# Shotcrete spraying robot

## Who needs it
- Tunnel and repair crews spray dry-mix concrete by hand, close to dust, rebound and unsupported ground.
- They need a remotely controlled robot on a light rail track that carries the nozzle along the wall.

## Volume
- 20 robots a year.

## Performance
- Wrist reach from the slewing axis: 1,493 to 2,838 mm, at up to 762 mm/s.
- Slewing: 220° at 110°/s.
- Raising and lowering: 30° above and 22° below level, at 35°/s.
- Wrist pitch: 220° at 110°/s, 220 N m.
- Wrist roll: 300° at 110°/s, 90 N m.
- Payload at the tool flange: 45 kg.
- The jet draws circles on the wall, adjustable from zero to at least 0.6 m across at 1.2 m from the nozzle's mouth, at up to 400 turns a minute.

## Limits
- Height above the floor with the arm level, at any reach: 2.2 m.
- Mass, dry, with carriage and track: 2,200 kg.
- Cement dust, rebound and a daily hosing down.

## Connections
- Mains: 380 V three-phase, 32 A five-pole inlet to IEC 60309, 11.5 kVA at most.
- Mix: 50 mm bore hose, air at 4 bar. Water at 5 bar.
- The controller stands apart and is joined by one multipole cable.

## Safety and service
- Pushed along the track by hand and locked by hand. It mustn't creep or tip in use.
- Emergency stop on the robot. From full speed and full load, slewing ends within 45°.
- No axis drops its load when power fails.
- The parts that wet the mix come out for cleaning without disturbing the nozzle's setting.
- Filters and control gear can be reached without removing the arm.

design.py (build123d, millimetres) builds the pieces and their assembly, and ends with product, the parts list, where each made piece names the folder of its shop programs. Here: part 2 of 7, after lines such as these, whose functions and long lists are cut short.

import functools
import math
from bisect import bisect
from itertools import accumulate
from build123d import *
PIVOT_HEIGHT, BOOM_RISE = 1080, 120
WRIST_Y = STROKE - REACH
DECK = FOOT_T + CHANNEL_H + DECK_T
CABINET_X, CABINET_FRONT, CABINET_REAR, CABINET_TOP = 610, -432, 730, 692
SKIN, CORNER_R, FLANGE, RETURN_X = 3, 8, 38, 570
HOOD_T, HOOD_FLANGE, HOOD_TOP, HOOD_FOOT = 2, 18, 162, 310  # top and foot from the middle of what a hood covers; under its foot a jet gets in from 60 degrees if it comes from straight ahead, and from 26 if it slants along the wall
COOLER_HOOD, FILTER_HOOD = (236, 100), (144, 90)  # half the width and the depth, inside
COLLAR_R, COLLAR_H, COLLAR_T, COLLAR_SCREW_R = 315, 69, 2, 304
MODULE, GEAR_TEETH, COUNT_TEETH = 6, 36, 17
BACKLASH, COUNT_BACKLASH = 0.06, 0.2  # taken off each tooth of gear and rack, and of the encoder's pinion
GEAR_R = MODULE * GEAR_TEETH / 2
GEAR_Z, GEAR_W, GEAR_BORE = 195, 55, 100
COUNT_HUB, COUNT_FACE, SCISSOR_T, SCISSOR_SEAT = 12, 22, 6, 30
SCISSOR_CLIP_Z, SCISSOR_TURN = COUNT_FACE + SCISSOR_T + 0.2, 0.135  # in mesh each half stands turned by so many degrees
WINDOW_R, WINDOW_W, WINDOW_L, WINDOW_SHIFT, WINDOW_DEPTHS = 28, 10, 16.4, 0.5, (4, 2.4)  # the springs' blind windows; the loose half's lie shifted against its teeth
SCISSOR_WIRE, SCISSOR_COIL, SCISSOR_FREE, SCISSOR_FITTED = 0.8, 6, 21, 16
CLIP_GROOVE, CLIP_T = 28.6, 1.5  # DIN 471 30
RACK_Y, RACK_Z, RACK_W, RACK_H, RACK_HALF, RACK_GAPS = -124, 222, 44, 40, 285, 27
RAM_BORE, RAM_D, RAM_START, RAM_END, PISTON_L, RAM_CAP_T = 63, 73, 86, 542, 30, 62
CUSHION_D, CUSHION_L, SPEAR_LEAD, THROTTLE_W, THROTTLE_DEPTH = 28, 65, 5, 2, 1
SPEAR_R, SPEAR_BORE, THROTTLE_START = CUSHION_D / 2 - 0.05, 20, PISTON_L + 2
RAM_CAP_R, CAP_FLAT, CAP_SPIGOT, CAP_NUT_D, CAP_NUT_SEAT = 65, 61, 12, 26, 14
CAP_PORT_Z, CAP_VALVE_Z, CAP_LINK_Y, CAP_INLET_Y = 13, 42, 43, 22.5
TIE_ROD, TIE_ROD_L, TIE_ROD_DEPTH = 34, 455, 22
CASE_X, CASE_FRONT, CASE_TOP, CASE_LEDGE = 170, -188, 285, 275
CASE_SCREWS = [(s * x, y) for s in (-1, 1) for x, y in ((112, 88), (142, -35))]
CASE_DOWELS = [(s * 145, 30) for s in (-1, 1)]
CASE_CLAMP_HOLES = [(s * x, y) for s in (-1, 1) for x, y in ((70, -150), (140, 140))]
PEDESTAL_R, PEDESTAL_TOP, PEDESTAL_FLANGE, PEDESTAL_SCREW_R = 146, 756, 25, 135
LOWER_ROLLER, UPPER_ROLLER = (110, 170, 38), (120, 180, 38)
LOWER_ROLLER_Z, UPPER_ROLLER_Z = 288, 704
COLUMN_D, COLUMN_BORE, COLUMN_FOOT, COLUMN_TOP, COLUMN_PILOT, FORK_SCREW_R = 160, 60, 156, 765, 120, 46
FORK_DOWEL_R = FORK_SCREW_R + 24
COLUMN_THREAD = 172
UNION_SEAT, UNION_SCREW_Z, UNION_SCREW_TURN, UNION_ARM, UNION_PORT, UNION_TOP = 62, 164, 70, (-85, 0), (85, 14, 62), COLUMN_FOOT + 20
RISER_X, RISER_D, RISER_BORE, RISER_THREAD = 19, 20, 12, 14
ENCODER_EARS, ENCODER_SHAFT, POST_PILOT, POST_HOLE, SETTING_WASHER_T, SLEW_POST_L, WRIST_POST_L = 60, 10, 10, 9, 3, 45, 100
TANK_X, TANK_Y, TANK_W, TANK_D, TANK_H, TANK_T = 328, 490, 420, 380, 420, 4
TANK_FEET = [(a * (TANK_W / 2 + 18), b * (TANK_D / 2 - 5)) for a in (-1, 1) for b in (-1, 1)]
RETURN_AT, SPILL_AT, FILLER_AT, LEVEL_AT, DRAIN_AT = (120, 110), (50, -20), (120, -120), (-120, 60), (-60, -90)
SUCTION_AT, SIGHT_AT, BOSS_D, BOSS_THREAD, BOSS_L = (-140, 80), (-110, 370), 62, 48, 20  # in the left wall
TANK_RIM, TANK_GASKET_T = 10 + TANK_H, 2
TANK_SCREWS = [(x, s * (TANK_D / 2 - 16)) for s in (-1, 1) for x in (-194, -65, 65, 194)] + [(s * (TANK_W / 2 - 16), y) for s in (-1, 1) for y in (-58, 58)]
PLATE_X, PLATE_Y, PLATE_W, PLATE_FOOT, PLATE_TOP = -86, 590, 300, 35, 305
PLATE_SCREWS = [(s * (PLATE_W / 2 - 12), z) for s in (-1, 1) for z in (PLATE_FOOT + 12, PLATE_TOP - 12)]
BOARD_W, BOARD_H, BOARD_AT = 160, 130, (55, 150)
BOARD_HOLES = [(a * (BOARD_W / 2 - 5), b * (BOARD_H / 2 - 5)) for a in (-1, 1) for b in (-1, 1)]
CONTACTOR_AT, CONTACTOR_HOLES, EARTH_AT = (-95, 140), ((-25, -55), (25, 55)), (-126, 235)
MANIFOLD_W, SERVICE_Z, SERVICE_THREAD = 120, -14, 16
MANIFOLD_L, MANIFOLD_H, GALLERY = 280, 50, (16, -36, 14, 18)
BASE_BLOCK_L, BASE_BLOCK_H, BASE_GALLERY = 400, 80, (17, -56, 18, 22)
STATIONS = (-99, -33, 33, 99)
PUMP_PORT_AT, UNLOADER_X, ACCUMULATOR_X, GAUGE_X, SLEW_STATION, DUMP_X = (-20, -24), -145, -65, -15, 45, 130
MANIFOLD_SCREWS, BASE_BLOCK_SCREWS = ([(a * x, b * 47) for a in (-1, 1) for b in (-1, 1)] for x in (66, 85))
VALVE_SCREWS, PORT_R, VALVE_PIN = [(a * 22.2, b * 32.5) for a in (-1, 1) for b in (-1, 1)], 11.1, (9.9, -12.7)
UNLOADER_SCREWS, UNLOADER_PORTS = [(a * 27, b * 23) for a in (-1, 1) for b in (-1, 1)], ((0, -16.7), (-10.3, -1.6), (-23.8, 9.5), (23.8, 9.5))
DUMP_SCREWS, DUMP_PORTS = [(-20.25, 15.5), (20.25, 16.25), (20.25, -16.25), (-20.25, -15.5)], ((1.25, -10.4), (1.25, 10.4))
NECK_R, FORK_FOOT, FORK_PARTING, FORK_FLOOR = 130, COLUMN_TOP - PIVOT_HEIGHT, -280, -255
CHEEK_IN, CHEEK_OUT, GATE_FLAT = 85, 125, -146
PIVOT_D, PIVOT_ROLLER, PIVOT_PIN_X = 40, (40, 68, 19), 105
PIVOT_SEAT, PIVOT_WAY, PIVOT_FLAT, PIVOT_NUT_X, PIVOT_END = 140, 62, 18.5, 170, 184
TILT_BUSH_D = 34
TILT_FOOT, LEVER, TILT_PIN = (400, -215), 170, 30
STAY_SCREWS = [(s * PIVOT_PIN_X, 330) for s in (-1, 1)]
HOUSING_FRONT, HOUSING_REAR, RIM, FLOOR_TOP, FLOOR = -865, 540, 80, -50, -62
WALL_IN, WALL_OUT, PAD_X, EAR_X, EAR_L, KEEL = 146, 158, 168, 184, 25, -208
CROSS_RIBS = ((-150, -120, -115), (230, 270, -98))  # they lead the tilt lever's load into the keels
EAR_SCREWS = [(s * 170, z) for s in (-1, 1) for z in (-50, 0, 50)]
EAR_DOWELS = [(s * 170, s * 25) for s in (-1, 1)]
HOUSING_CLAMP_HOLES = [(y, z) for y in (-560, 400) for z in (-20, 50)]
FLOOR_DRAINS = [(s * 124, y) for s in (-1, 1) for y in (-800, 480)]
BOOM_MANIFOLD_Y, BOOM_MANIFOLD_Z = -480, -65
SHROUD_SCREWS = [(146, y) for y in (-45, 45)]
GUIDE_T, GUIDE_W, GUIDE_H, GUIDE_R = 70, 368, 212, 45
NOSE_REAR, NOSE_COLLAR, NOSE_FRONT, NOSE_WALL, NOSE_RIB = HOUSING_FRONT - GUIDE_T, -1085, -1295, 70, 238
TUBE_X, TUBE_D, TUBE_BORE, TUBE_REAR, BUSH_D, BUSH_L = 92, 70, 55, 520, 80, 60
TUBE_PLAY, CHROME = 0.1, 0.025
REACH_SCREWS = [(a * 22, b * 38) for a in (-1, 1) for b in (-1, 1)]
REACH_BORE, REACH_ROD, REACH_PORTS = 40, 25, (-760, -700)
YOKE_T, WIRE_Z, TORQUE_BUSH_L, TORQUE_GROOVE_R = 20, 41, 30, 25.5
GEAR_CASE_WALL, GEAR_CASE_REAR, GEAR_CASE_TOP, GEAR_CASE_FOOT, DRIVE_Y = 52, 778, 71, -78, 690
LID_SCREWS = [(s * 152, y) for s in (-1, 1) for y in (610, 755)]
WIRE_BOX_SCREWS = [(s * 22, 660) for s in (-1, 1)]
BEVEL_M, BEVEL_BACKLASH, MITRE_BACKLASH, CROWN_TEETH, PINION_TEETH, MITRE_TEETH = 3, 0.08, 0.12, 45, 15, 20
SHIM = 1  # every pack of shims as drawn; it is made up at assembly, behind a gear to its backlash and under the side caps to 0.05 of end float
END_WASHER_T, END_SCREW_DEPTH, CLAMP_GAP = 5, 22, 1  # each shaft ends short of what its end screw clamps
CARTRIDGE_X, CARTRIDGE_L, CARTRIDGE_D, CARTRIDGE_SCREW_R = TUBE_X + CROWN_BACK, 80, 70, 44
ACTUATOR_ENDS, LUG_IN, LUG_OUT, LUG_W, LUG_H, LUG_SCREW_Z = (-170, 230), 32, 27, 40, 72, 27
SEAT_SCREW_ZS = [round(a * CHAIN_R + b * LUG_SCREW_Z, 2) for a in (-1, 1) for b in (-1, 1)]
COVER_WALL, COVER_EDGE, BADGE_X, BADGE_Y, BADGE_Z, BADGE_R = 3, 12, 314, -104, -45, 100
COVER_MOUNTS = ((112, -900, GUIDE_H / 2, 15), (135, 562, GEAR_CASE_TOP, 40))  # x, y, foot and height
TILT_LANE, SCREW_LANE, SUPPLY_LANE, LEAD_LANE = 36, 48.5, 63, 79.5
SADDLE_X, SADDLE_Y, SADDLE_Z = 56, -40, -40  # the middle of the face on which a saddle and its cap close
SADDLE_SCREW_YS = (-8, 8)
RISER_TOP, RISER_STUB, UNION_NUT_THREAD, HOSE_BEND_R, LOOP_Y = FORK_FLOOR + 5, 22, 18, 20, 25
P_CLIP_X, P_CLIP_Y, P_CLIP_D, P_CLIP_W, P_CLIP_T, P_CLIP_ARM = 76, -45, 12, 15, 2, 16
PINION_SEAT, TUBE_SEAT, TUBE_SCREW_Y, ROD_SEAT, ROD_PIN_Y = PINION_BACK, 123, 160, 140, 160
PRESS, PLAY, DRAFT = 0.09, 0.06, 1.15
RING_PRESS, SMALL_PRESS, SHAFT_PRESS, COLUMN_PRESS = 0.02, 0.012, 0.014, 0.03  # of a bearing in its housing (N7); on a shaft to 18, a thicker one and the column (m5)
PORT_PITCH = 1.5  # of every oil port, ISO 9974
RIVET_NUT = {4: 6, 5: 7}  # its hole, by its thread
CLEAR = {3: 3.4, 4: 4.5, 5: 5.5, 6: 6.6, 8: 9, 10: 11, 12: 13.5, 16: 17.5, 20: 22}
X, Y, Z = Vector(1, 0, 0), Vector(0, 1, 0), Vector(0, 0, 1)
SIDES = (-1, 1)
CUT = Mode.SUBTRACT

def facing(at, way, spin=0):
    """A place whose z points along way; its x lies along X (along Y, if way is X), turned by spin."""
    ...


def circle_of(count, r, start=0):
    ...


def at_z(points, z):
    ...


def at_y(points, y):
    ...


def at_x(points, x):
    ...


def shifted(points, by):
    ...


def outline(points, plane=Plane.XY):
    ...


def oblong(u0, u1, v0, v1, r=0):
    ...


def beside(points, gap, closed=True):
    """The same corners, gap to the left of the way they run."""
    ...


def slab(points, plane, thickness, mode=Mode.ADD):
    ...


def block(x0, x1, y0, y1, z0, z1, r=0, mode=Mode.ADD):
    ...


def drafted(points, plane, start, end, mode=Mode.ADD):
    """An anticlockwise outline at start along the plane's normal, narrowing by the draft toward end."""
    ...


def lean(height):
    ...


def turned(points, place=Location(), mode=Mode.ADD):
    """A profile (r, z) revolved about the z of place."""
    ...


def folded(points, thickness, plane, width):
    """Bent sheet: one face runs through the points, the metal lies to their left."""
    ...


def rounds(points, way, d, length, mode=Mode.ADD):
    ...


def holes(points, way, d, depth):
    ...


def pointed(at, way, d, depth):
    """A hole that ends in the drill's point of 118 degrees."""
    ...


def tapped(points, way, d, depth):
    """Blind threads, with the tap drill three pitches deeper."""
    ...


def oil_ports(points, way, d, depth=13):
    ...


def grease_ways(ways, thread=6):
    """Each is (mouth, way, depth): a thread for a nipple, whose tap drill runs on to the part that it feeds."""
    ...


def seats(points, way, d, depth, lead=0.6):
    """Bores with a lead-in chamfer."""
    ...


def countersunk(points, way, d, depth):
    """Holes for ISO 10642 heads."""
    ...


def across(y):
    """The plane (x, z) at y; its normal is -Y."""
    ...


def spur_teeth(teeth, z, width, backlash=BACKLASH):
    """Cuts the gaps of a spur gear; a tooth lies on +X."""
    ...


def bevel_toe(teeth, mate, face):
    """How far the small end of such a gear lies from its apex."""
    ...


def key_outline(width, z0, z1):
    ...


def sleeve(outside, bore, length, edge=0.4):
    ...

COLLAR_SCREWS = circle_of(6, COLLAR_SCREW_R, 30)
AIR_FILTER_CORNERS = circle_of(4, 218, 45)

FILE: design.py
def hood(half, depth):
    """Bent sheet with a roof welded in, open below; its y is up, its z runs outward from its flanges."""
    wide = half + HOOD_FLANGE
    folded([(-wide, 0), (-half, 0, 2 * HOOD_T), (-half, depth, HOOD_T), (half, depth, HOOD_T), (half, 0, 2 * HOOD_T), (wide, 0)], HOOD_T, across(HOOD_TOP), HOOD_TOP + HOOD_FOOT)
    block(-half - 0.5, half + 0.5, HOOD_TOP - HOOD_T, HOOD_TOP, 0, depth + 0.5)


def make_cooler_hood():
    """Welded on the right panel, over the cooler's slots."""
    with BuildPart() as p:
        hood(*COOLER_HOOD)
    return p.part


def make_filter_hood():
    """Lies on an intake filter's frame, under the same screws."""
    with BuildPart() as p:
        hood(*FILTER_HOOD)
        holes(at_z(AIR_FILTER_CORNERS, 0), Z, CLEAR[5], HOOD_T)
    return p.part


def sign(width, height):
    with BuildPart() as p:
        block(-width / 2, width / 2, -height / 2, height / 2, 0, 1, 2)
    return p.part


def make_label():
    return sign(870, 115)


def make_rating_plate():
    return sign(260, 55)


ROLLER_GREASE = [((-121.7, 0, LOWER_ROLLER_Z + LOWER_ROLLER[2] + 6), X, 44), ((0, 113.4, UPPER_ROLLER_Z + UPPER_ROLLER[2] + 2), -Y, 26)]
COLLAR_GUN_HOLE = (0, -295, CABINET_TOP + COLLAR_H - ROLLER_GREASE[1][0][2] + 3)
COLLAR_PROFILE = [(COLUMN_D / 2 + 4, 0), (270, 0, 12), (292, COLLAR_H - COLLAR_T, 4), (COLLAR_R, COLLAR_H - COLLAR_T)]


def make_collar():
    """A spun dish, upside down."""
    with BuildPart() as p:
        turned(COLLAR_PROFILE + beside(COLLAR_PROFILE, COLLAR_T, closed=False)[::-1])
        holes(at_z(COLLAR_SCREWS, COLLAR_H), -Z, 6.5, COLLAR_T)
        holes([COLLAR_GUN_HOLE], Y, 20, 40)  # for the grease gun
    return p.part


# ---- Slew drive, in the robot's coordinates
def ram_core(side):
    """A barrel's seat as cast."""
    with BuildPart() as p:
        turned([(0, RAM_START + 6), (26, RAM_START + 6, 6), (28, CASE_X + 10), (0, CASE_X + 10)], facing((0, RACK_Y, RACK_Z), side * X))
    return p.part


def slew_case_casting():
    plan = [(-CASE_X, CASE_FRONT, 12), (CASE_X, CASE_FRONT, 12), (CASE_X, 70, 30), (95, 160, 30), (-95, 160, 30), (-CASE_X, 70, 30)]
    foot = DECK - 3
    with BuildPart() as p:
        drafted(beside(plan, -5), Plane.XY, CASE_LEDGE, foot)
        drafted(oblong(-CASE_X - 5, CASE_X + 5, 20, 165, 18), Plane.XY, CASE_LEDGE, CASE_LEDGE - 22)
        turned([(0, CASE_LEDGE), (PEDESTAL_R + 4, CASE_LEDGE), (PEDESTAL_R + 2, CASE_TOP + 3), (0, CASE_TOP + 3)])
        turned([(0, foot), (122, foot), (119, CASE_LEDGE), (119.5, CASE_TOP + 3), (0, CASE_TOP + 3)], mode=CUT)
        drafted(oblong(-78, 78, -162, -50, 8), Plane.XY, foot, 257, CUT)
        drafted(oblong(-80, 80, 60, 200), Plane.XY, foot, 240, CUT)
        add([ram_core(s) for s in SIDES], mode=CUT)
    return p.part


def make_slew_case():
    with BuildPart() as p:
        add(slew_case_casting())
        block(-200, 200, -220, 200, DECK - 5, DECK, mode=CUT)
        block(-200, 200, -220, 200, CASE_TOP, CASE_TOP + 5, mode=CUT)
        block(-200, 200, CASE_FRONT - 10, CASE_FRONT, DECK, CASE_TOP, mode=CUT)
        for s in SIDES:
            block(s * CASE_X, s * (CASE_X + 10), -220, 200, DECK, CASE_TOP, mode=CUT)
            seats([(s * CASE_X, RACK_Y, RACK_Z)], -s * X, RAM_D + 0.2, CASE_X - RAM_START, 1)
            holes([(s * RAM_START, RACK_Y, RACK_Z)], -s * X, RAM_BORE + 2, RACK_WAY)
            tapped(at_x(TIE_RODS, s * CASE_X), -s * X, 12, TIE_ROD_DEPTH + 2)
        seats([(0, CASE_FRONT, RACK_Z)], Y, 36, 30)
        tapped([(s * 27, CASE_FRONT, RACK_Z) for s in SIDES], Y, 8, 14)
        tapped(at_z(CASE_SCREWS, DECK), Z, 16, 28)
        holes(at_z(CASE_DOWELS, DECK), Z, 12, 18)
        grease_ways(MESH_GREASE + PAD_GREASE)
        tapped(at_z(PEDESTAL_SCREWS, CASE_TOP), -Z, 12, 18)
        holes(at_z(PEDESTAL_DOWELS, CASE_TOP), -Z, 10, 16)
        holes(at_z(CASE_CLAMP_HOLES, CASE_LEDGE), -Z, 6.6, 25)
    return p.part


RACK_WAY = 15
MESH_GREASE = [((s * CASE_X, 0, RACK_Z), -s * X, 53) for s in SIDES]
PAD_FEED = 13
PAD_GREASE = [((0, CASE_FRONT + PAD_FEED, CASE_LEDGE), -Z, CASE_LEDGE - RACK_Z - 16)]  # from the open ledge down to the rack pad's cross hole
TIE_RODS = [(RACK_Y + a * TIE_ROD, RACK_Z + b * TIE_ROD) for a in SIDES for b in SIDES]
PEDESTAL_SCREWS = circle_of(8, PEDESTAL_SCREW_R, 22.5)
PEDESTAL_DOWELS = circle_of(2, PEDESTAL_SCREW_R)
PEDESTAL_ROOM = [(80, CASE_TOP - 3), (80, 335, 5), (97, 365, 10), (92, 670, 10), (84, 695, 5), (84, PEDESTAL_TOP + 3)]


def pedestal_casting():
    with BuildPart() as p:
        turned(PEDESTAL_ROOM[::-1] + [(PEDESTAL_R + 3, CASE_TOP - 3), (PEDESTAL_R + 2.3, CASE_TOP + PEDESTAL_FLANGE + 2), (122, CASE_TOP + PEDESTAL_FLANGE + 2, 2), (113, PEDESTAL_TOP + 3)])
    return p.part


def make_pedestal():
    flange = CASE_TOP + PEDESTAL_FLANGE
    with BuildPart() as p:
        add(pedestal_casting())
        turned([(0, CASE_TOP - 5), (160, CASE_TOP - 5), (160, flange + 5), (124, flange + 5), (124, flange), (PEDESTAL_R, flange), (PEDESTAL_R, CASE_TOP), (0, CASE_TOP)], mode=CUT)
        holes([(0, 0, PEDESTAL_TOP)], Z, 260, 5)
        seats([(0, 0, CASE_TOP)], Z, LOWER_ROLLER[1] - RING_PRESS, LOWER_ROLLER_Z + LOWER_ROLLER[2] - CASE_TOP, 1)
        seats([(0, 0, PEDESTAL_TOP)], -Z, UPPER_ROLLER[1] - RING_PRESS, PEDESTAL_TOP - UPPER_ROLLER_Z, 1)
        holes(at_z(PEDESTAL_SCREWS, CASE_TOP), Z, CLEAR[12], PEDESTAL_FLANGE)
        holes(at_z(PEDESTAL_DOWELS, CASE_TOP), Z, 10, PEDESTAL_FLANGE)
        grease_ways(ROLLER_GREASE)
    return p.part


COLUMN_SEATS = GEAR_BORE - PLAY, LOWER_ROLLER[0] + COLUMN_PRESS, UPPER_ROLLER[0] + COLUMN_PRESS, COLUMN_PILOT - PLAY
COLUMN_KEY, KEY_DEPTH, KEY_H = (28, GEAR_Z + 8, GEAR_Z + 88), 10, 16  # DIN 6885
KEY_TOP = GEAR_BORE / 2 + KEY_H - KEY_DEPTH + 0.4
UNION_WAY = X.rotate(Axis.Z, UNION_SCREW_TURN)


def make_column():
    head, seat = UPPER_ROLLER_Z + UPPER_ROLLER[2], LOWER_ROLLER_Z + LOWER_ROLLER[2]
    gear, lower, upper, pilot = (d / 2 for d in COLUMN_SEATS)
    with BuildPart() as p:
        turned([(UNION_SEAT / 2, COLUMN_FOOT, -1), (43, COLUMN_FOOT, -1), (43, COLUMN_THREAD), (45, COLUMN_THREAD + 2), (45, GEAR_Z - 3), (43.5, GEAR_Z - 3), (43.5, GEAR_Z + 1), (gear, GEAR_Z + 1, -1), (gear, LOWER_ROLLER_Z + 2),
                (lower, LOWER_ROLLER_Z + 2, -1), (lower, seat + 4), (59, seat + 4), (59, UPPER_ROLLER_Z - 4), (upper, UPPER_ROLLER_Z - 2),
                (upper, head), (72, head), (72, head + 2), (COLUMN_D / 2, head + 2, -1), (COLUMN_D / 2, COLUMN_TOP, -1), (pilot, COLUMN_TOP),
                (pilot, COLUMN_TOP + 6, -1), (COLUMN_BORE / 2, COLUMN_TOP + 6, -2), (COLUMN_BORE / 2, COLUMN_FOOT + 22), (UNION_SEAT / 2, COLUMN_FOOT + 22)])  # M90 x 2 at its foot
        for start in (GEAR_BORE / 2 - KEY_DEPTH, -GEAR_BORE / 2):
            slab(key_outline(*COLUMN_KEY), Plane.YZ.offset(start), KEY_DEPTH, CUT)
        holes([UNION_WAY * 43 + Z * UNION_SCREW_Z], -UNION_WAY, 8, 16)  # M8
        tapped(at_z(circle_of(8, FORK_SCREW_R, 22.5), COLUMN_TOP + 6), -Z, 12, 30)
        holes([(FORK_DOWEL_R, 0, COLUMN_TOP)], -Z, 10, 14)
    return p.part


def make_slew_gear():
    tip, hub = GEAR_R + MODULE, LOWER_ROLLER_Z - GEAR_Z
    with BuildPart() as p:
        turned([(GEAR_BORE / 2, 0, -1), (tip, 0), (tip, GEAR_W), (76, GEAR_W), (76, hub - 4, -1), (66, hub - 4), (66, hub, -1), (GEAR_BORE / 2, hub, -1)])
        spur_teeth(GEAR_TEETH, 0, GEAR_W)
        block(-KEY_TOP, KEY_TOP, -COLUMN_KEY[0] / 2, COLUMN_KEY[0] / 2, 0, hub, mode=CUT)
    return p.part


COUNT_TIP = MODULE * (COUNT_TEETH / 2 + 1)


def spring_windows(shift):
    return [oblong(s * WINDOW_R - WINDOW_W / 2, s * WINDOW_R + WINDOW_W / 2, s * shift - WINDOW_L / 2, s * shift + WINDOW_L / 2, 2) for s in SIDES]


def make_count_pinion():
    """Turns the slew encoder; the scissor half runs on its spigot."""
    seat, groove, low, high = (SCISSOR_SEAT - PLAY) / 2, CLIP_GROOVE / 2, SCISSOR_CLIP_Z - 0.05, SCISSOR_CLIP_Z + CLIP_T + 0.05
    with BuildPart() as p:
        turned([(ENCODER_SHAFT / 2, 0), (14, 0, -0.5), (14, COUNT_HUB), (COUNT_TIP, COUNT_HUB), (COUNT_TIP, COUNT_FACE), (seat, COUNT_FACE),
                (seat, low), (groove, low), (groove, high), (seat, high), (seat, high + 2, -0.5), (ENCODER_SHAFT / 2, high + 2)])
        spur_teeth(COUNT_TEETH, COUNT_HUB, COUNT_FACE - COUNT_HUB, COUNT_BACKLASH)
        for window in spring_windows(0):
            slab(window, Plane.XY.offset(COUNT_FACE - WINDOW_DEPTHS[0]), WINDOW_DEPTHS[0], CUT)
        holes([(0, 0, 6)], X, 4, 14)  # M4
    return p.part


def make_scissor_half():
    """Greased on its face. The slew gear drops in while the encoder is set back; setting the mesh closes the scissors."""
    with BuildPart() as p:
        turned([(SCISSOR_SEAT / 2, 0, -0.6), (COUNT_TIP, 0), (COUNT_TIP, SCISSOR_T), (SCISSOR_SEAT / 2, SCISSOR_T)])
        spur_teeth(COUNT_TEETH, 0, SCISSOR_T, COUNT_BACKLASH)
        for window in spring_windows(WINDOW_SHIFT):
            slab(window, Plane.XY, WINDOW_DEPTHS[1], CUT)
    return p.part


def make_scissor_spring():
    with BuildPart() as p:
        turned(oblong(SCISSOR_COIL / 2 - SCISSOR_WIRE, SCISSOR_COIL / 2, 0, SCISSOR_FITTED))
    return p.part


def make_rack():
    """Along x; its teeth point to +y."""
    pitch, line, slope = math.pi * MODULE, RACK_W / 2 - MODULE, math.tan(math.radians(20))
    half = lambda h: pitch / 4 + BACKLASH / 2 + h * slope
    gap = [(-half(-1.25 * MODULE), line - 1.25 * MODULE), (half(-1.25 * MODULE), line - 1.25 * MODULE), (half(MODULE), line + MODULE), (-half(MODULE), line + MODULE)]
    with BuildPart() as p:
        block(-RACK_HALF, RACK_HALF, -RACK_W / 2, RACK_W / 2, -RACK_H / 2, RACK_H / 2)
        extrude([outline(shifted(gap, ((k - RACK_GAPS // 2) * pitch, 0)), Plane.XY.offset(-RACK_H / 2)) for k in range(RACK_GAPS)], amount=RACK_H, dir=Z, mode=CUT)
        for s in SIDES:
            tapped([(s * RACK_HALF, 0, 0)], -s * X, 12, 24)
    return p.part


RACK_PAD_L = RACK_Y - RACK_W / 2 - CASE_FRONT - PLAY
PAD_DRILLINGS = [((0, -18, PAD_FEED), Y, 5, 37), ((0, 0, RACK_PAD_L), -Z, 6, RACK_PAD_L - PAD_FEED)]  # they bring the grease to its face


def make_rack_pad():
    with BuildPart() as p:
        turned([(0, -8), (37, -8, -1), (37, 0), (18 - PLAY / 2, 0), (18 - PLAY / 2, RACK_PAD_L, -1), (0, RACK_PAD_L)])
        holes([(s * 27, 0, -8) for s in SIDES], Z, CLEAR[8], 8)
        for drilling in PAD_DRILLINGS:
            pointed(*drilling)
    return p.part


RAM_LEAD = (1, 3.5)  # it lets the O-rings in unharmed


def make_ram_barrel():
    r, length, (wide, long) = RAM_BORE / 2, RAM_END - RAM_START, RAM_LEAD
    with BuildPart() as p:
        turned([(r + wide, 0), (RAM_D / 2, 0), (RAM_D / 2, length), (r + wide, length), (r, length - long), (r, long)])
    return p.part


RING_ROOT, RING_GROOVE, BACKUP_T = 28.6, 6.2, 1.4  # for an O-ring of 3.5 and its back-up ring
PISTON_RING, PISTON_SEAT, CAP_RING = 20, 25.5, RAM_CAP_T + 4


def make_ram_piston():
    r, end = (RAM_BORE - PLAY) / 2, PISTON_L + CUSHION_L
    with BuildPart() as p:
        turned([(CLEAR[12] / 2, 0), (r, 0, -1), (r, PISTON_RING), (RING_ROOT, PISTON_RING), (RING_ROOT, PISTON_RING + RING_GROOVE), (r, PISTON_RING + RING_GROOVE), (r, PISTON_L, -1),
                (SPEAR_R, PISTON_L), (SPEAR_R, end - SPEAR_LEAD), (SPEAR_R - 0.6, end), (SPEAR_BORE / 2, end), (SPEAR_BORE / 2, PISTON_SEAT), (CLEAR[12] / 2, PISTON_SEAT)])
        slab([(SPEAR_R, THROTTLE_START), (SPEAR_R - THROTTLE_DEPTH, end), (SPEAR_R + 1, end), (SPEAR_R + 1, THROTTLE_START)], across(THROTTLE_W / 2), THROTTLE_W, CUT)
    return p.part


# The cap's drillings, as mouth, way, diameter and depth: the port to the spear's bore, the relief's seat, its inlet from round the spear, and its link to the port
CAP_DRILLINGS = [((0, CAP_FLAT, CAP_PORT_Z), -Y, 10, CAP_FLAT - 8), ((0, CAP_FLAT, CAP_VALVE_Z), -Y, 8, CAP_FLAT - CAP_INLET_Y + 1.5),
                 ((0, CAP_INLET_Y, RAM_CAP_T + CAP_SPIGOT), -Z, 7, RAM_CAP_T + CAP_SPIGOT - CAP_VALVE_Z), ((0, CAP_LINK_Y, RAM_CAP_T), -Z, 7, RAM_CAP_T - CAP_PORT_Z)]
VALVE_THREAD, VALVE_CHAMBER, VALVE_NOSE, VALVE_SEAT = 20, 22, 14, 31
LINK_PLUG = (10, 1, 10)  # its thread, pitch and depth
TIE_ROD_HOLES = [(a * TIE_ROD, b * TIE_ROD) for a in SIDES for b in SIDES]


def make_ram_cap():
    r, face, (link, pitch, deep) = RAM_BORE / 2 - 0.02, RAM_CAP_T + CAP_SPIGOT, LINK_PLUG
    with BuildPart() as p:
        turned([(0, 0), (RAM_CAP_R, 0, -1), (RAM_CAP_R, RAM_CAP_T, -1), (r, RAM_CAP_T), (r, CAP_RING), (RING_ROOT, CAP_RING), (RING_ROOT, CAP_RING + RING_GROOVE),
                (r, CAP_RING + RING_GROOVE), (r, face, -0.6), (CUSHION_D / 2, face, -0.6), (CUSHION_D / 2, face - CUSHION_L - 1), (0, face - CUSHION_L - 1)])
        holes(at_z(TIE_ROD_HOLES, 0), Z, CLEAR[12], RAM_CAP_T)
        holes(at_z(TIE_ROD_HOLES, 0), Z, CAP_NUT_D, CAP_NUT_SEAT)
        block(-25, 25, CAP_FLAT, RAM_CAP_R + 1, 0, RAM_CAP_T, mode=CUT)
        for drilling in CAP_DRILLINGS:
            pointed(*drilling)
        oil_ports([(0, CAP_FLAT, CAP_PORT_Z)], -Y, SERVICE_THREAD)
        holes([(0, CAP_FLAT, CAP_VALVE_Z)], -Y, VALVE_THREAD, 13)
        for d, depth in ((VALVE_THREAD - PORT_PITCH, VALVE_CHAMBER), (VALVE_NOSE, VALVE_SEAT)):
            pointed((0, CAP_FLAT, CAP_VALVE_Z), -Y, d, depth)
        holes([(0, CAP_LINK_Y, RAM_CAP_T)], -Z, link, deep)
        holes([(0, CAP_LINK_Y, RAM_CAP_T)], -Z, link - pitch, deep + 3 * pitch)
    return p.part


UNION_STUDS = [(-s * RISER_X, 0, UNION_TOP) for s in SIDES]
RISER_L = PIVOT_HEIGHT + RISER_TOP - UNION_TOP


def make_riser_pipe():
    """Brings a passage of the rotary union up through the column, so that its hose is joined in the open, above the fork's floor."""
    with BuildPart() as p:
        turned(oblong(RISER_BORE / 2, RISER_D / 2, 0, RISER_L))
        oil_ports([(0, 0, 0)], Z, SERVICE_THREAD, RISER_THREAD)
        oil_ports([(0, 0, RISER_L)], -Z, SERVICE_THREAD, RISER_THREAD)
    return p.part


def encoder_post(length):
    return sleeve(12, CLEAR[6], length, 0.3)


def make_slew_encoder_post():
    """It is screwed from under the deck through a wide hole, so that the mesh is set by 1.5 either way once the column stands."""
    pilot, top = POST_PILOT / 2 - 0.01, SLEW_POST_L + 3
    with BuildPart() as p:
        turned([(0, 0), (8, 0, -0.3), (8, SLEW_POST_L), (pilot, SLEW_POST_L), (pilot, top, -0.3), (0, top)])
        tapped([(0, 0, 0)], Z, 6, 16)
        tapped([(0, 0, top)], -Z, 6, 16)
    return p.part


def make_tilt_encoder_post():
    return encoder_post(15)


def make_wrist_encoder_post():
    return encoder_post(WRIST_POST_L)


# ---- Power unit
def make_tank_floor():
    with BuildPart() as p:
        block(-TANK_W / 2 - 32, TANK_W / 2 + 32, -TANK_D / 2 - 10, TANK_D / 2 + 10, 0, 10, 10)
        holes(at_z(TANK_FEET, 0), Z, CLEAR[10], 10)
        holes([(*DRAIN_AT, 0)], Z, 22, 10)  # M22 x 1.5
    return p.part


def tank_wall(side):
    """Two of them, welded at opposite corners, make the four walls."""
    w, d = side * TANK_W / 2, side * TANK_D / 2
    folded([(-w, -d), (w, -d, 3 * TANK_T), (w, d - side * TANK_T)], TANK_T, Plane.XY, TANK_H)


def make_tank_wall():
    with BuildPart() as p:
        tank_wall(1)
    return p.part


def make_tank_port_wall():
    with BuildPart() as p:
        tank_wall(-1)
        holes([(-TANK_W / 2, y, z - 10) for y, z in (SUCTION_AT, SIGHT_AT)], X, BOSS_D - 5.8, TANK_T)
    return p.part


def make_tank_baffle():
    """Parts the return from the suction; the oil passes over it and through its corners."""
    half = TANK_D / 2 - TANK_T
    with BuildPart() as p:
        slab([(-half, 0, -50), (half, 0, -50), (half, 280), (-half, 280)], Plane.XY, TANK_T)
    return p.part


def tank_top(thickness, screw_hole, opening):
    block(-TANK_W / 2 - 8, TANK_W / 2 + 8, -TANK_D / 2 - 8, TANK_D / 2 + 8, 0, thickness, 10)
    holes(at_z(TANK_SCREWS, 0), Z, screw_hole, thickness)
    if opening:
        block(30 - TANK_W / 2, TANK_W / 2 - 30, 30 - TANK_D / 2, TANK_D / 2 - 30, 0, thickness, 15, CUT)


def make_tank_rim():
    with BuildPart() as p:
        tank_top(10, 8, True)  # M8
    return p.part


def make_tank_gasket():
    with BuildPart() as p:
        tank_top(TANK_GASKET_T, CLEAR[8], True)
    return p.part


def make_tank_lid():
    """It comes off for cleaning."""
    with BuildPart() as p:
        tank_top(10, CLEAR[8], False)
        holes(at_z([RETURN_AT, SPILL_AT, FILLER_AT, LEVEL_AT], 0), Z, 33, 10)  # M33 x 2
    return p.part


def manifold_block(length, height, gallery, screws):
    """Its valves stand on z = 0; the pressure gallery runs along x at -y, the return gallery at +y."""
    v, depth, bore, thread = gallery
    block(-length / 2, length / 2, -MANIFOLD_W / 2, MANIFOLD_W / 2, -height, 0)
    holes([(-length / 2, s * v, depth) for s in SIDES], X, bore, length)
    for s in SIDES:
        oil_ports([(s * length / 2, a * v, depth) for a in SIDES], -s * X, thread)
    holes(at_z(screws, 0), -Z, CLEAR[8], height)

def servo_stations(stations, gallery):
    """P and T go down to the galleries, A and B out to the sides."""
    for s in SIDES:
        ports = [(u - s * PORT_R, s * MANIFOLD_W / 2, SERVICE_Z) for u in stations]
        holes([(u, s * PORT_R, 0) for u in stations], -Z, 8.2, -gallery[1])
        holes([(u - s * PORT_R, 0, 0) for u in stations], -Z, 8.2, 4 - SERVICE_Z)
        holes(ports, -s * Y, 7.8, MANIFOLD_W / 2)
        oil_ports(ports, -s * Y, SERVICE_THREAD)
    tapped([(u + a, b, 0) for u in stations for a, b in VALVE_SCREWS], -Z, 8, 18)
    holes([(u + VALVE_PIN[0], VALVE_PIN[1], 0) for u in stations], -Z, 3.5, 4)


def make_manifold():
    with BuildPart() as p:
        manifold_block(MANIFOLD_L, MANIFOLD_H, GALLERY, MANIFOLD_SCREWS)
        servo_stations(STATIONS, GALLERY)
    return p.part


def make_base_manifold():
    """The pump's port leads to the unloading valve's P and nowhere else. That valve passes the oil through its check valve to B, and so to the pressure gallery,
    on which lie the accumulator, the gauge, the relief and dump valves and all five servo valves."""
    v, depth = BASE_GALLERY[:2]
    pump, system, *tank = shifted(UNLOADER_PORTS, (UNLOADER_X, 0))
    inlet, link = (-BASE_BLOCK_L / 2, *PUMP_PORT_AT), (system[0], -MANIFOLD_W / 2, depth)
    with BuildPart() as p:
        manifold_block(BASE_BLOCK_L, BASE_BLOCK_H, BASE_GALLERY, BASE_BLOCK_SCREWS)
        servo_stations([SLEW_STATION], BASE_GALLERY)
        oil_ports([inlet], X, 22)
        pointed(inlet, X, 13, pump[0] - inlet[0])
        holes([(*pump, 0)], -Z, 11, 7 - PUMP_PORT_AT[1])
        holes(at_z(tank, 0), -Z, 11, -depth)
        holes([(*system, 0)], -Z, 11, 7 - depth)
        oil_ports([link], Y, SERVICE_THREAD)
        pointed(link, Y, 12, system[1] - link[1])
        tapped(at_z(shifted(UNLOADER_SCREWS, (UNLOADER_X, 0)), 0), -Z, 6, 11)
        for x, y, thread, bore in ((ACCUMULATOR_X, -v, 22, 17), (ACCUMULATOR_X, v, 22, 17), (GAUGE_X, -v, 16, 4.8)):
            oil_ports([(x, y, 0)], -Z, thread)
            holes([(x, y, 0)], -Z, bore, -depth)
        holes(at_z(shifted(DUMP_PORTS, (DUMP_X, 0)), 0), -Z, 7.5, -depth)
        tapped(at_z(shifted(DUMP_SCREWS, (DUMP_X, 0)), 0), -Z, 5, 12)
    return p.part


def make_switch_plate():
    """Hangs in the switch box; its face is y = 0."""
    with BuildPart() as p:
        block(-PLATE_W / 2, PLATE_W / 2, -SKIN, 0, PLATE_FOOT, PLATE_TOP)
        holes(at_y(PLATE_SCREWS + [EARTH_AT], 0), -Y, CLEAR[6], SKIN)
        holes(at_y(shifted(BOARD_HOLES, BOARD_AT), 0), -Y, 3, SKIN)  # M3
        holes(at_y(shifted(CONTACTOR_HOLES, CONTACTOR_AT), 0), -Y, RIVET_NUT[5], SKIN)
    return p.part


def make_junction_board():
    with BuildPart() as p:
        block(-BOARD_W / 2, BOARD_W / 2, -BOARD_H / 2, BOARD_H / 2, 0, 1.6)
        holes(at_z(BOARD_HOLES, 0), Z, 3.2, 1.6)
    return p.part


# ---- Fork and tilt drive
def fork_casting():
    foot_y, foot_z = TILT_FOOT
    cheek = [(-147.4, FORK_FLOOR), (-148, FORK_PARTING), (foot_y + 42, FORK_PARTING), (foot_y + 38, foot_z + 38, 36), (290, foot_z + 38, 100), (32, 48, 45), (-42, 48, 45)]
    with BuildPart() as p:
        slab(cheek, Plane.YZ.offset(-CHEEK_OUT), 2 * CHEEK_OUT)
        drafted(oblong(-CHEEK_OUT, CHEEK_OUT, -170, 470), Plane.XY, FORK_PARTING, 60, Mode.INTERSECT)
        drafted(oblong(-CHEEK_IN - lean(315), CHEEK_IN + lean(315), -250, 500), Plane.XY, 60, FORK_FLOOR, CUT)
        drafted(oblong(-CHEEK_IN, CHEEK_IN, 175, 500), Plane.XY, FORK_FLOOR, FORK_PARTING, CUT)
        turned([(0, FORK_FOOT - 3), (NECK_R - 2, FORK_FOOT - 3, 3), (NECK_R, FORK_PARTING), (0, FORK_PARTING)])
        turned([(0, FORK_FOOT - 3), (COLUMN_BORE / 2 + 1, FORK_FOOT - 3), (COLUMN_BORE / 2, FORK_PARTING), (COLUMN_BORE / 2 + 4, FORK_FLOOR), (0, FORK_FLOOR)], mode=CUT)
    return p.part


PIVOT_THREAD_END = 50


def make_fork():
    screws = circle_of(8, FORK_SCREW_R, 22.5)
    with BuildPart() as p:
        add(fork_casting())
        holes([(0, 0, FORK_FOOT)], -Z, 2 * NECK_R + 10, 5)
        block(-55, 55, -170, GATE_FLAT, FORK_PARTING - 5, FORK_FLOOR + 1, 10, CUT)
        seats([(0, 0, FORK_FOOT)], Z, COLUMN_PILOT, 7, 1)
        holes(at_z(screws, FORK_FOOT), Z, CLEAR[12], FORK_FLOOR - FORK_FOOT)
        holes([(FORK_DOWEL_R, 0, FORK_FOOT)], Z, 10, 14)
        holes([(-CHEEK_OUT, 0, 0)], X, PIVOT_D, 2 * CHEEK_OUT)
        holes([(-CHEEK_OUT, *TILT_FOOT)], X, TILT_PIN, 2 * CHEEK_OUT)
        holes([(-CHEEK_OUT, 0, -LEVER)], X, PIVOT_D, 2 * CHEEK_OUT)
        holes([(s * PIVOT_PIN_X, 0, 0) for s in SIDES], Y, 10, PIVOT_THREAD_END)  # M10
        holes([(s * PIVOT_PIN_X, PIVOT_THREAD_END, 0) for s in SIDES], Y, CLEAR[10], 50)
        tapped(at_z(STAY_SCREWS, FORK_PARTING), Z, 8, 16)
        tapped([(s * (P_CLIP_X - P_CLIP_ARM), P_CLIP_Y, FORK_FLOOR) for s in SIDES], -Z, 6, 12)
        holes([(s * PIVOT_PIN_X, TILT_FOOT[0], TILT_FOOT[1] + 38) for s in SIDES], -Z, 8, 68)
    return p.part


PIVOT_JOURNAL, PIVOT_HEAD = PIVOT_D - 0.02, PIVOT_SEAT + PIVOT_ROLLER[2]


def make_pivot_pin():
    """Runs through both cheeks, where two set screws bear on its flats. The nut on its M40 x 1.5 sets the taper rollers."""
    r, end = PIVOT_JOURNAL / 2, PAD_X + 8
    with BuildPart() as p:
        turned([(0, -PIVOT_END), (PIVOT_D / 2, -PIVOT_END, -1.5), (PIVOT_D / 2, 3 - PIVOT_NUT_X), (18.8, 3 - PIVOT_NUT_X), (18.8, 7 - PIVOT_NUT_X), (PIVOT_D / 2, 7 - PIVOT_NUT_X), (r, 7.5 - PIVOT_NUT_X), (r, PIVOT_HEAD),
                (25, PIVOT_HEAD, -1), (25, end, -1), (ENCODER_SHAFT / 2, end), (ENCODER_SHAFT / 2, PAD_X - 14), (0, PAD_X - 14)])
        for s in SIDES:
            block(-r, r, PIVOT_FLAT, r + 1, s * PIVOT_PIN_X - 5.2, s * PIVOT_PIN_X + 5.2, mode=CUT)
        holes([(0, 0, PAD_X + 4)], Y, 4, 25)  # M4
    return p.part


def make_pivot_collar():
    return sleeve(50, PIVOT_D + 0.05, PIVOT_NUT_X - PIVOT_HEAD, 0.6)


def make_trunnion_pin():
    with BuildPart() as p:
        turned([(0, 52), (TILT_PIN / 2 - PLAY / 2, 52, -1), (TILT_PIN / 2 - PLAY / 2, CHEEK_OUT, -1), (0, CHEEK_OUT)])
        holes([(0, -20, PIVOT_PIN_X)], Y, 8, 40)
    return p.part


def make_clevis_pin():
    r = TILT_PIN / 2 - PLAY / 2
    with BuildPart() as p:
        turned([(0, -51), (19, -51, -1), (19, -45), (r, -45), (r, 45.2), (14.3, 45.2), (14.3, 46.8), (r, 46.8), (r, 51, -1), (0, 51)])  # groove for DIN 471 30
    return p.part


def tilt_bush(length):
    return sleeve(TILT_BUSH_D + 2 * RING_PRESS, TILT_PIN, length, 0.4)


# ---- Boom, in the boom's coordinates
def open_core(points, top, floor):
    """The core of a hollow that is open at the top, with its print."""
    with BuildPart() as p:
        drafted(points, Plane.XY, top, floor)
        drafted(points, Plane.XY, top, top + 40)
    return p.part


def boom_core():
    return open_core(oblong(-WALL_IN, WALL_IN, HOUSING_FRONT - 46, HOUSING_REAR + 46), RIM, FLOOR_TOP)


def boom_housing_casting():
    front, rear = HOUSING_FRONT - 6, HOUSING_REAR + 6
    rim = lambda x0, x1, y0, y1, low, r=0: drafted(oblong(*sorted((x0, x1)), y0, y1, r), Plane.XY, RIM, low)
    level = lambda x0, x1, y0, y1, z: outline(oblong(*sorted((x0, x1)), y0, y1, 4), Plane.XY.offset(z))
    with BuildPart() as p:
        rim(-WALL_OUT, WALL_OUT, front, rear, FLOOR)
        for s in SIDES:
            rim(s * 120, s * (EAR_X + 6), front, HOUSING_FRONT + EAR_L + 6, FLOOR - 6)
            rim(s * 120, s * (EAR_X + 6), HOUSING_REAR - EAR_L - 6, rear, FLOOR - 6)
            rim(s * 130, s * (PAD_X + 7.5), -200, 262, -95, 6)
            rim(s * 125, s * (PAD_X + 7.5), -125, 85, KEEL - 3, 6)
            loft([level(s * 129, s * 154, -320, 400, FLOOR + 4), level(s * 133, s * 150, -110, 70, KEEL + 10)], ruled=True)
        lever = ((24, -144, 264, FLOOR + 4), (23.3, -132, 250, -94), (22.2, -83, 83, -150), (19.3, -37, 37, -BOOM_RISE - LEVER - 14), (18.8, -17, 17, -BOOM_RISE - LEVER - 36))
        loft([level(-half, half, *rest) for half, *rest in lever], ruled=True)
        for y0, y1, low in CROSS_RIBS:
            drafted(oblong(-140, 140, y0, y1), Plane.XY, FLOOR + 4, low)
        drafted(oblong(-60, 60, BOOM_MANIFOLD_Y - 146, BOOM_MANIFOLD_Y + 146, 8), Plane.XY, FLOOR + 2, BOOM_MANIFOLD_Z - 3)
        add(boom_core(), mode=CUT)
        for x, y0, y1 in ((112, front - 20, front + 24), (112, 380, rear + 20), (34, REACH_PORTS[0] - 30, REACH_PORTS[1] + 30)):
            drafted(oblong(-x, x, y0, y1, 10), Plane.XY, FLOOR, FLOOR_TOP, CUT)
    return p.part


SEAT_SCREWS = [(y, z) for y in ACTUATOR_ENDS for z in SEAT_SCREW_ZS]
COVER_POSTS = [(BADGE_Y, z) for z in (0, 2 * BADGE_Z)]
PAD_SCREWS = SEAT_SCREWS + COVER_POSTS
SADDLE_SCREWS = [(s * SCREW_LANE, SADDLE_Y + y) for s in SIDES for y in SADDLE_SCREW_YS]


def make_boom_housing():
    with BuildPart() as p:
        add(boom_housing_casting())
        block(-200, 200, HOUSING_FRONT - 10, HOUSING_FRONT, -80, 90, mode=CUT)
        block(-200, 200, HOUSING_REAR, HOUSING_REAR + 10, -80, 90, mode=CUT)
        block(-70, 70, BOOM_MANIFOLD_Y - 160, BOOM_MANIFOLD_Y + 160, BOOM_MANIFOLD_Z - 5, BOOM_MANIFOLD_Z, mode=CUT)
        for s in SIDES:
            block(s * PAD_X, s * 200, HOUSING_FRONT + EAR_L + 10, HOUSING_REAR - EAR_L - 10, KEEL - 5, 90, mode=CUT)
            block(s * EAR_X, s * 200, HOUSING_FRONT, HOUSING_REAR, -80, 90, mode=CUT)
            block(s * (WALL_OUT + 1), s * 200, HOUSING_FRONT + EAR_L, HOUSING_FRONT + EAR_L + 10, -80, 90, mode=CUT)
            block(s * (WALL_OUT + 1), s * 200, HOUSING_REAR - EAR_L - 10, HOUSING_REAR - EAR_L, -80, 90, mode=CUT)
            block(s * 110, s * 190, -140, 100, KEEL - 5, KEEL, mode=CUT)
            seats([(s * PAD_X, 0, -BOOM_RISE)], -s * X, PIVOT_ROLLER[1] - RING_PRESS, PAD_X - PIVOT_SEAT)
            holes([(s * PAD_X, 0, -BOOM_RISE)], -s * X, PIVOT_WAY, 45)
            holes([(s * PAD_X, y, z) for y, z in PAD_SCREWS if z > FLOOR_TOP], -s * X, 10, 26)  # M10
            tapped([(s * PAD_X, y, z) for y, z in PAD_SCREWS if z < FLOOR_TOP], -s * X, 10, 18)
        tapped([(PAD_X, s * ENCODER_EARS, -BOOM_RISE) for s in SIDES], -X, 6, 14)
        tapped([(s * x, y, KEEL) for s in SIDES for x, y in SHROUD_SCREWS], Z, 8, 16)
        holes([(v, BOOM_MANIFOLD_Y + u, BOOM_MANIFOLD_Z) for u, v in MANIFOLD_SCREWS], Z, 8, FLOOR_TOP - BOOM_MANIFOLD_Z)  # M8
        holes(at_y(EAR_SCREWS, HOUSING_FRONT), Y, CLEAR[10], EAR_L)
        holes(at_y(EAR_SCREWS, HOUSING_REAR), -Y, CLEAR[10], EAR_L)
        holes(at_x(HOUSING_CLAMP_HOLES, -PAD_X), X, 6.6, 2 * PAD_X)
        holes(at_y(EAR_DOWELS, HOUSING_FRONT), Y, 10, EAR_L)
        holes(at_y(EAR_DOWELS, HOUSING_REAR), -Y, 10, EAR_L)
        holes(at_z(FLOOR_DRAINS, FLOOR), Z, 6.6, FLOOR_TOP - FLOOR)
        holes(at_z(SADDLE_SCREWS, FLOOR), Z, 6, FLOOR_TOP - FLOOR)  # M6
        holes([(-30, 0, -BOOM_RISE)], X, PIVOT_D + 4, 60)
        holes([(-30, 0, -BOOM_RISE - LEVER)], X, TILT_BUSH_D, 60)
    return p.part


BUSH_MIDDLE = (BUSH_L - 6) / 2
BLOCK_GREASE = [((s * TUBE_X, -GUIDE_H / 2, GUIDE_T - BUSH_L + BUSH_MIDDLE), Y, 68) for s in SIDES]
NOSE_GREASE = [((s * TUBE_X, -120.3, -NOSE_FRONT - BUSH_L - 4 + BUSH_MIDDLE), Y, 83) for s in SIDES]


def make_guide_block():
    """Carries the rear bushes; its z runs forward from the housing's end."""
    with BuildPart() as p:
        block(-GUIDE_W / 2, GUIDE_W / 2, -GUIDE_H / 2, GUIDE_H / 2, 0, GUIDE_T, GUIDE_R)
        block(-38, 38, -56, 56, 0, GUIDE_T, 14, CUT)
        seats([(s * TUBE_X, 0, GUIDE_T) for s in SIDES], -Z, BUSH_D, BUSH_L)
        holes([(s * TUBE_X, 0, 0) for s in SIDES], Z, TUBE_D + 3, GUIDE_T)
        holes(at_z(EAR_SCREWS, 0), Z, CLEAR[10], GUIDE_T)
        holes(at_z(EAR_DOWELS, 0), Z, 10, GUIDE_T)
        grease_ways(BLOCK_GREASE)
        tapped([(s * COVER_MOUNTS[0][0], GUIDE_H / 2, HOUSING_FRONT - COVER_MOUNTS[0][1]) for s in SIDES], -Y, 6, 14)
    return p.part


def nose_level(w, low, high, r, z):
    return outline(oblong(-w, w, low, high, r), Plane.XY.offset(z))


def nose_core():
    """The nose's hollow and its three bores as cast, with the core's prints; z runs forward from the boom's origin."""
    rear, collar, front, boss = -NOSE_REAR - 3, -NOSE_COLLAR, 3 - NOSE_FRONT, -NOSE_FRONT - NOSE_WALL
    with BuildPart() as p:
        loft([nose_level(152, -88, 88, 40, rear - 50), nose_level(154, -90, 90, 40, rear), nose_level(158, -94, 94, 42, collar + 10), nose_level(190, -108, 98, 46, collar + 30),
              nose_level(168, -106, 94, 44, collar + 55), nose_level(158, -100, 87, 44, front - 25)], ruled=True)
        drafted(oblong(-50, 50, -53, 53, 10), Plane.XY, front, boss, CUT)
        for s in SIDES:
            turned([(0, boss), (52, boss), (54, front), (0, front)], Pos(s * TUBE_X, 0, 0), CUT)
            drafted(oblong(s * TUBE_X - 12, s * TUBE_X + 12, -125, -30), Plane.XY, front, boss + 5, CUT)
        for x, r in ((-TUBE_X, 33), (0, 19), (TUBE_X, 33)):
            turned([(0, boss), (r + 1, boss), (r - 1.5, front + 30), (0, front + 30)], Pos(x, 0, 0))
    return p.part


def nose_casting():
    collar, step, front = -NOSE_COLLAR, 1200, 3 - NOSE_FRONT
    with BuildPart() as p:
        drafted(oblong(-GUIDE_W / 2 - 2, GUIDE_W / 2 + 2, -GUIDE_H / 2 - 2, GUIDE_H / 2 + 2, GUIDE_R + 6), Plane.XY, collar, -NOSE_REAR - 3)
        loft([nose_level(208, -126, 116, 62, collar), nose_level(207, -125, 115, 62, collar + 40), nose_level(188, -124, 111, 60, collar + 55), nose_level(184, -122.5, 109.5, 60, step),
              nose_level(182, -121.5, 108.5, 60, step + 45), nose_level(176, -117, 104, 58, front - 20), nose_level(162, -105, 92, 48, front)], ruled=True)
        for s in SIDES:
            rib = lambda x, half, z: outline(oblong(*sorted((s * 165, s * x)), -half - 5, half - 5, 6), Plane.XY.offset(z))
            loft([rib(NOSE_RIB + 2.5, 26, collar), rib(NOSE_RIB + 1.5, 25, collar + 45), rib(212, 24, collar + 70), rib(210, 22.5, step + 30), rib(180, 21, step + 65)], ruled=True)
        add(nose_core(), mode=CUT)
    return p.part


def make_nose():
    """The boom's black mouth; its z runs forward from the boom's origin, its y is up."""
    front = -NOSE_FRONT
    with BuildPart() as p:
        add(nose_casting())
        block(-220, 220, -150, 150, front, front + 5, mode=CUT)
        block(-220, 220, -150, 150, -NOSE_REAR - 5, -NOSE_REAR, mode=CUT)
        for s in SIDES:
            block(s * NOSE_RIB, s * 250, -50, 50, -NOSE_COLLAR - 5, front, mode=CUT)
        seats([(s * TUBE_X, 0, front) for s in SIDES], -Z, BUSH_D, BUSH_L + 4)
        holes([(s * TUBE_X, 0, front) for s in SIDES], -Z, TUBE_D + 3, NOSE_WALL)
        holes([(0, 0, front)], -Z, 45, NOSE_WALL)
        holes(at_z(REACH_SCREWS, front), -Z, CLEAR[10], NOSE_WALL)
        holes(at_z(REACH_SCREWS, front), -Z, 18, 11)
        tapped(at_z(EAR_SCREWS, -NOSE_REAR), Z, 10, 28)
        holes(at_z(EAR_DOWELS, -NOSE_REAR), Z, 10, 18)
        grease_ways(NOSE_GREASE, 8)
    return p.part


def make_guide_bush():
    """Its bore closes by the press. Grease runs round it in the outer groove, and through two holes into the inner one."""
    bore, r, end, low, high = (TUBE_D + TUBE_PLAY + PRESS) / 2, (BUSH_D + PRESS) / 2, 2 * BUSH_MIDDLE, BUSH_MIDDLE - 3, BUSH_MIDDLE + 3
    with BuildPart() as p:
        turned(oblong(bore, r, 0, end, -0.8))
        turned(oblong(r - 1, r + 1, low, high), mode=CUT)
        turned(oblong(bore - 1, bore + 1, low, high), mode=CUT)
        holes([(0, -r, BUSH_MIDDLE)], Y, 4, 2 * r)
    return p.part


TUBE_LENGTH, TUBE_LEAD = TUBE_REAR - WRIST_Y - TUBE_SEAT, (0.4, 3)


def make_sliding_tube():
    """Its z runs rearward from its seat in the wrist. The chrome brings it to size; its rear end leads it through scraper and bushes."""
    r, (wide, long) = TUBE_D / 2 - CHROME, TUBE_LEAD
    with BuildPart() as p:
        turned([(TUBE_BORE / 2, 0), (r - wide, 0), (r, long), (r, TUBE_LENGTH - long), (r - wide, TUBE_LENGTH), (TUBE_BORE / 2, TUBE_LENGTH)])
        for s in SIDES:
            seats([(0, s * r, TUBE_LENGTH - YOKE_T / 2)], -s * Y, 10.2, 12, 0.9)
        holes([(0, 0, TUBE_SCREW_Y - TUBE_SEAT)], X, 10, TUBE_D)  # M10
    return p.part


def make_yoke():
    """Ties the tubes' ends together, and straddles the reach cylinder."""
    w = TUBE_X + 46
    with BuildPart() as p:
        slab([(-w, -45, 25), (-36, -45, 4), (-36, 30, 14), (36, 30, 14), (36, -45, 4), (w, -45, 25), (w, 52, 25), (-w, 52, 25)], Plane.XY, YOKE_T)
        holes([(s * TUBE_X, 0, 0) for s in SIDES], Z, TUBE_D + PLAY, YOKE_T)
        holes([(s * TUBE_X, 52, YOKE_T / 2) for s in SIDES], -Y, 10, 30)  # M10
        holes([(0, WIRE_Z, 0)], Z, 5, YOKE_T)  # M5
    return p.part


VISE_PAD = 8  # under the casting, by which it is first held
SPLINE_BOSS_D, SPLINE_BOSS_END = 70, HOUSING_REAR + 70  # it carries a spline shaft's inner bearing close to the pinion


def gear_case_core():
    """It leaves a boss for each spline shaft, and hollows it."""
    front, r = HOUSING_REAR + GEAR_CASE_WALL - 4, SPLINE_BOSS_D / 2
    with BuildPart() as p:
        add(open_core(oblong(-CARTRIDGE_X - 3, CARTRIDGE_X + 3, front, GEAR_CASE_REAR - 10, 6), GEAR_CASE_TOP + 3, GEAR_CASE_FOOT + 7))
        for s in SIDES:
            turned([(0, front), (r + lean(SPLINE_BOSS_END - front), front), (r, SPLINE_BOSS_END, 3), (0, SPLINE_BOSS_END)], facing((s * TUBE_X, 0, 0), Y), CUT)
        rounds([(s * TUBE_X, SPLINE_BOSS_END, 0) for s in SIDES], -Y, SPLINE_WAY - 8, 45)
    return p.part


def gear_case_casting():
    top = GEAR_CASE_TOP + 3
    with BuildPart() as p:
        drafted(oblong(-PAD_X - 6, PAD_X + 6, HOUSING_REAR - 6, GEAR_CASE_REAR, 8), Plane.XY, top, GEAR_CASE_FOOT)
        drafted(oblong(-EAR_X - 2, EAR_X + 2, HOUSING_REAR - 6, HOUSING_REAR + 34, 6), Plane.XY, top, -70)
        drafted(oblong(-100, 100, DRIVE_Y - 45, DRIVE_Y + 35, 8), Plane.XY, GEAR_CASE_FOOT, GEAR_CASE_FOOT - VISE_PAD)
        add(gear_case_core(), mode=CUT)
    return p.part


GEAR_CASE_SCREWS = shifted(circle_of(4, CARTRIDGE_SCREW_R, 45), (DRIVE_Y, 0))
SPLINE_BEARING, SPLINE_WAY, PINION_SPACER_L = (20, 47, 14), 41, 12
SPLINE_BUSH, SPLINE_TAIL = (23, 20 + PLAY, 12), 15
KEEPER_SCREWS = circle_of(3, 31, 90)
SPLINE_SEAT, SPLINE_END = SPLINE_BOSS_END - 8, GEAR_CASE_REAR - 2
SPLINE_GAP, CROWN_FACE, MITRE_FACE = SPLINE_SEAT - HOUSING_REAR - 2 * SPLINE_BEARING[2], 22, 14
CROWN_TOE, PINION_TOE, MITRE_TOE = bevel_toe(CROWN_TEETH, PINION_TEETH, CROWN_FACE), bevel_toe(PINION_TEETH, CROWN_TEETH, CROWN_FACE), bevel_toe(MITRE_TEETH, MITRE_TEETH, MITRE_FACE)
CROWN_SEAT, PINION_FOOT = TUBE_X + CROWN_TOE, SPLINE_SEAT + PINION_SPACER_L + SHIM
TOE_RING_T, TAIL_END = 1.5, GEAR_CASE_REAR + CLAMP_GAP


def make_gear_case():
    with BuildPart() as p:
        add(gear_case_casting())
        block(-200, 200, HOUSING_REAR - 10, HOUSING_REAR, -90, 90, mode=CUT)
        block(-200, 200, HOUSING_REAR - 10, 800, GEAR_CASE_TOP, 90, mode=CUT)
        for s in SIDES:
            block(s * PAD_X, s * 200, HOUSING_REAR + 40, 800, -90, 90, mode=CUT)
            seats([(s * PAD_X, DRIVE_Y, 0)], -s * X, CARTRIDGE_D, 32)
            tapped(at_x(GEAR_CASE_SCREWS, s * PAD_X), -s * X, 8, 17.5)
            tapped([(s * PAD_X, DRIVE_Y + a * ENCODER_EARS, 0) for a in SIDES], -s * X, 6, 18)
            tapped(at_y(shifted(KEEPER_SCREWS, (s * TUBE_X, 0)), HOUSING_REAR), Y, 6, 16)
        seats([(s * TUBE_X, HOUSING_REAR, 0) for s in SIDES], Y, SPLINE_BEARING[1] - RING_PRESS, SPLINE_SEAT - HOUSING_REAR)
        holes([(s * TUBE_X, HOUSING_REAR, 0) for s in SIDES], Y, SPLINE_WAY, SPLINE_BOSS_END - HOUSING_REAR)
        holes([(s * TUBE_X, GEAR_CASE_REAR, 0) for s in SIDES], -Y, SPLINE_BUSH[0], 14)
        holes([(0, HOUSING_REAR, WIRE_Z)], Y, 10.5, GEAR_CASE_WALL + 2)
        tapped(at_y(EAR_SCREWS, HOUSING_REAR), Y, 10, 22)
        holes(at_y(EAR_DOWELS, HOUSING_REAR), Y, 10, 18)
        tapped(at_z(LID_SCREWS, GEAR_CASE_TOP), -Z, 6, 12)
        tapped([(s * COVER_MOUNTS[1][0], *COVER_MOUNTS[1][1:3]) for s in SIDES], -Z, 6, 14)
    return p.part


LID_CABLE = (0, 735, 16)
LID_GREASE = [(s * (TUBE_X + 10), DRIVE_Y - 58) for s in SIDES]  # above the meshes


def make_gear_lid():
    with BuildPart() as p:
        block(-PAD_X, PAD_X, HOUSING_REAR + 45, GEAR_CASE_REAR - 2, 0, SKIN, 8)
        holes(at_z(LID_SCREWS, 0), Z, CLEAR[6], SKIN)
        holes(at_z(WIRE_BOX_SCREWS, 0), Z, CLEAR[5], SKIN)
        holes([(*LID_CABLE[:2], 0)], Z, LID_CABLE[2], SKIN)
        holes(at_z(LID_GREASE, 0), Z, 6, SKIN)  # M6
    return p.part


def make_spline_spacer():
    return sleeve(SPLINE_BEARING[1] - 0.1, SPLINE_WAY, SPLINE_GAP, 0.3)


def make_bearing_spacer():
    return sleeve(28, SPLINE_BEARING[0] + 0.1, SPLINE_GAP, 0.3)


def make_pinion_spacer():
    return sleeve(28, SPLINE_BEARING[0] + 0.1, PINION_SPACER_L, 0.3)


def make_tail_sleeve():
    """Runs in the spline's bush; through it the end screw clamps pinion, shims, spacers and bearings."""
    r, length = (SPLINE_BUSH[1] - PLAY) / 2, TAIL_END - DRIVE_Y + PINION_TOE - TOE_RING_T
    with BuildPart() as p:
        turned([(SPLINE_TAIL / 2, 0), (r, 0, -0.5), (r, length, -0.5), (SPLINE_TAIL / 2, length)])
    return p.part


def end_washer(d):
    with BuildPart() as p:
        turned([(0, 0), (d / 2, 0), (d / 2, END_WASHER_T, -1), (0, END_WASHER_T)])
        countersunk([(0, 0, END_WASHER_T)], -Z, 8, END_WASHER_T)
    return p.part


def make_end_washer():
    return end_washer(32)


def make_trunnion_washer():
    return end_washer(38)


def make_bearing_keeper():
    """Takes the pinion's thrust and the spline's drag from the outer rings."""
    with BuildPart() as p:
        turned(oblong(SPLINE_WAY / 2, 38, 0, 4))
        holes(at_z(KEEPER_SCREWS, 0), Z, CLEAR[6], 4)
    return p.part
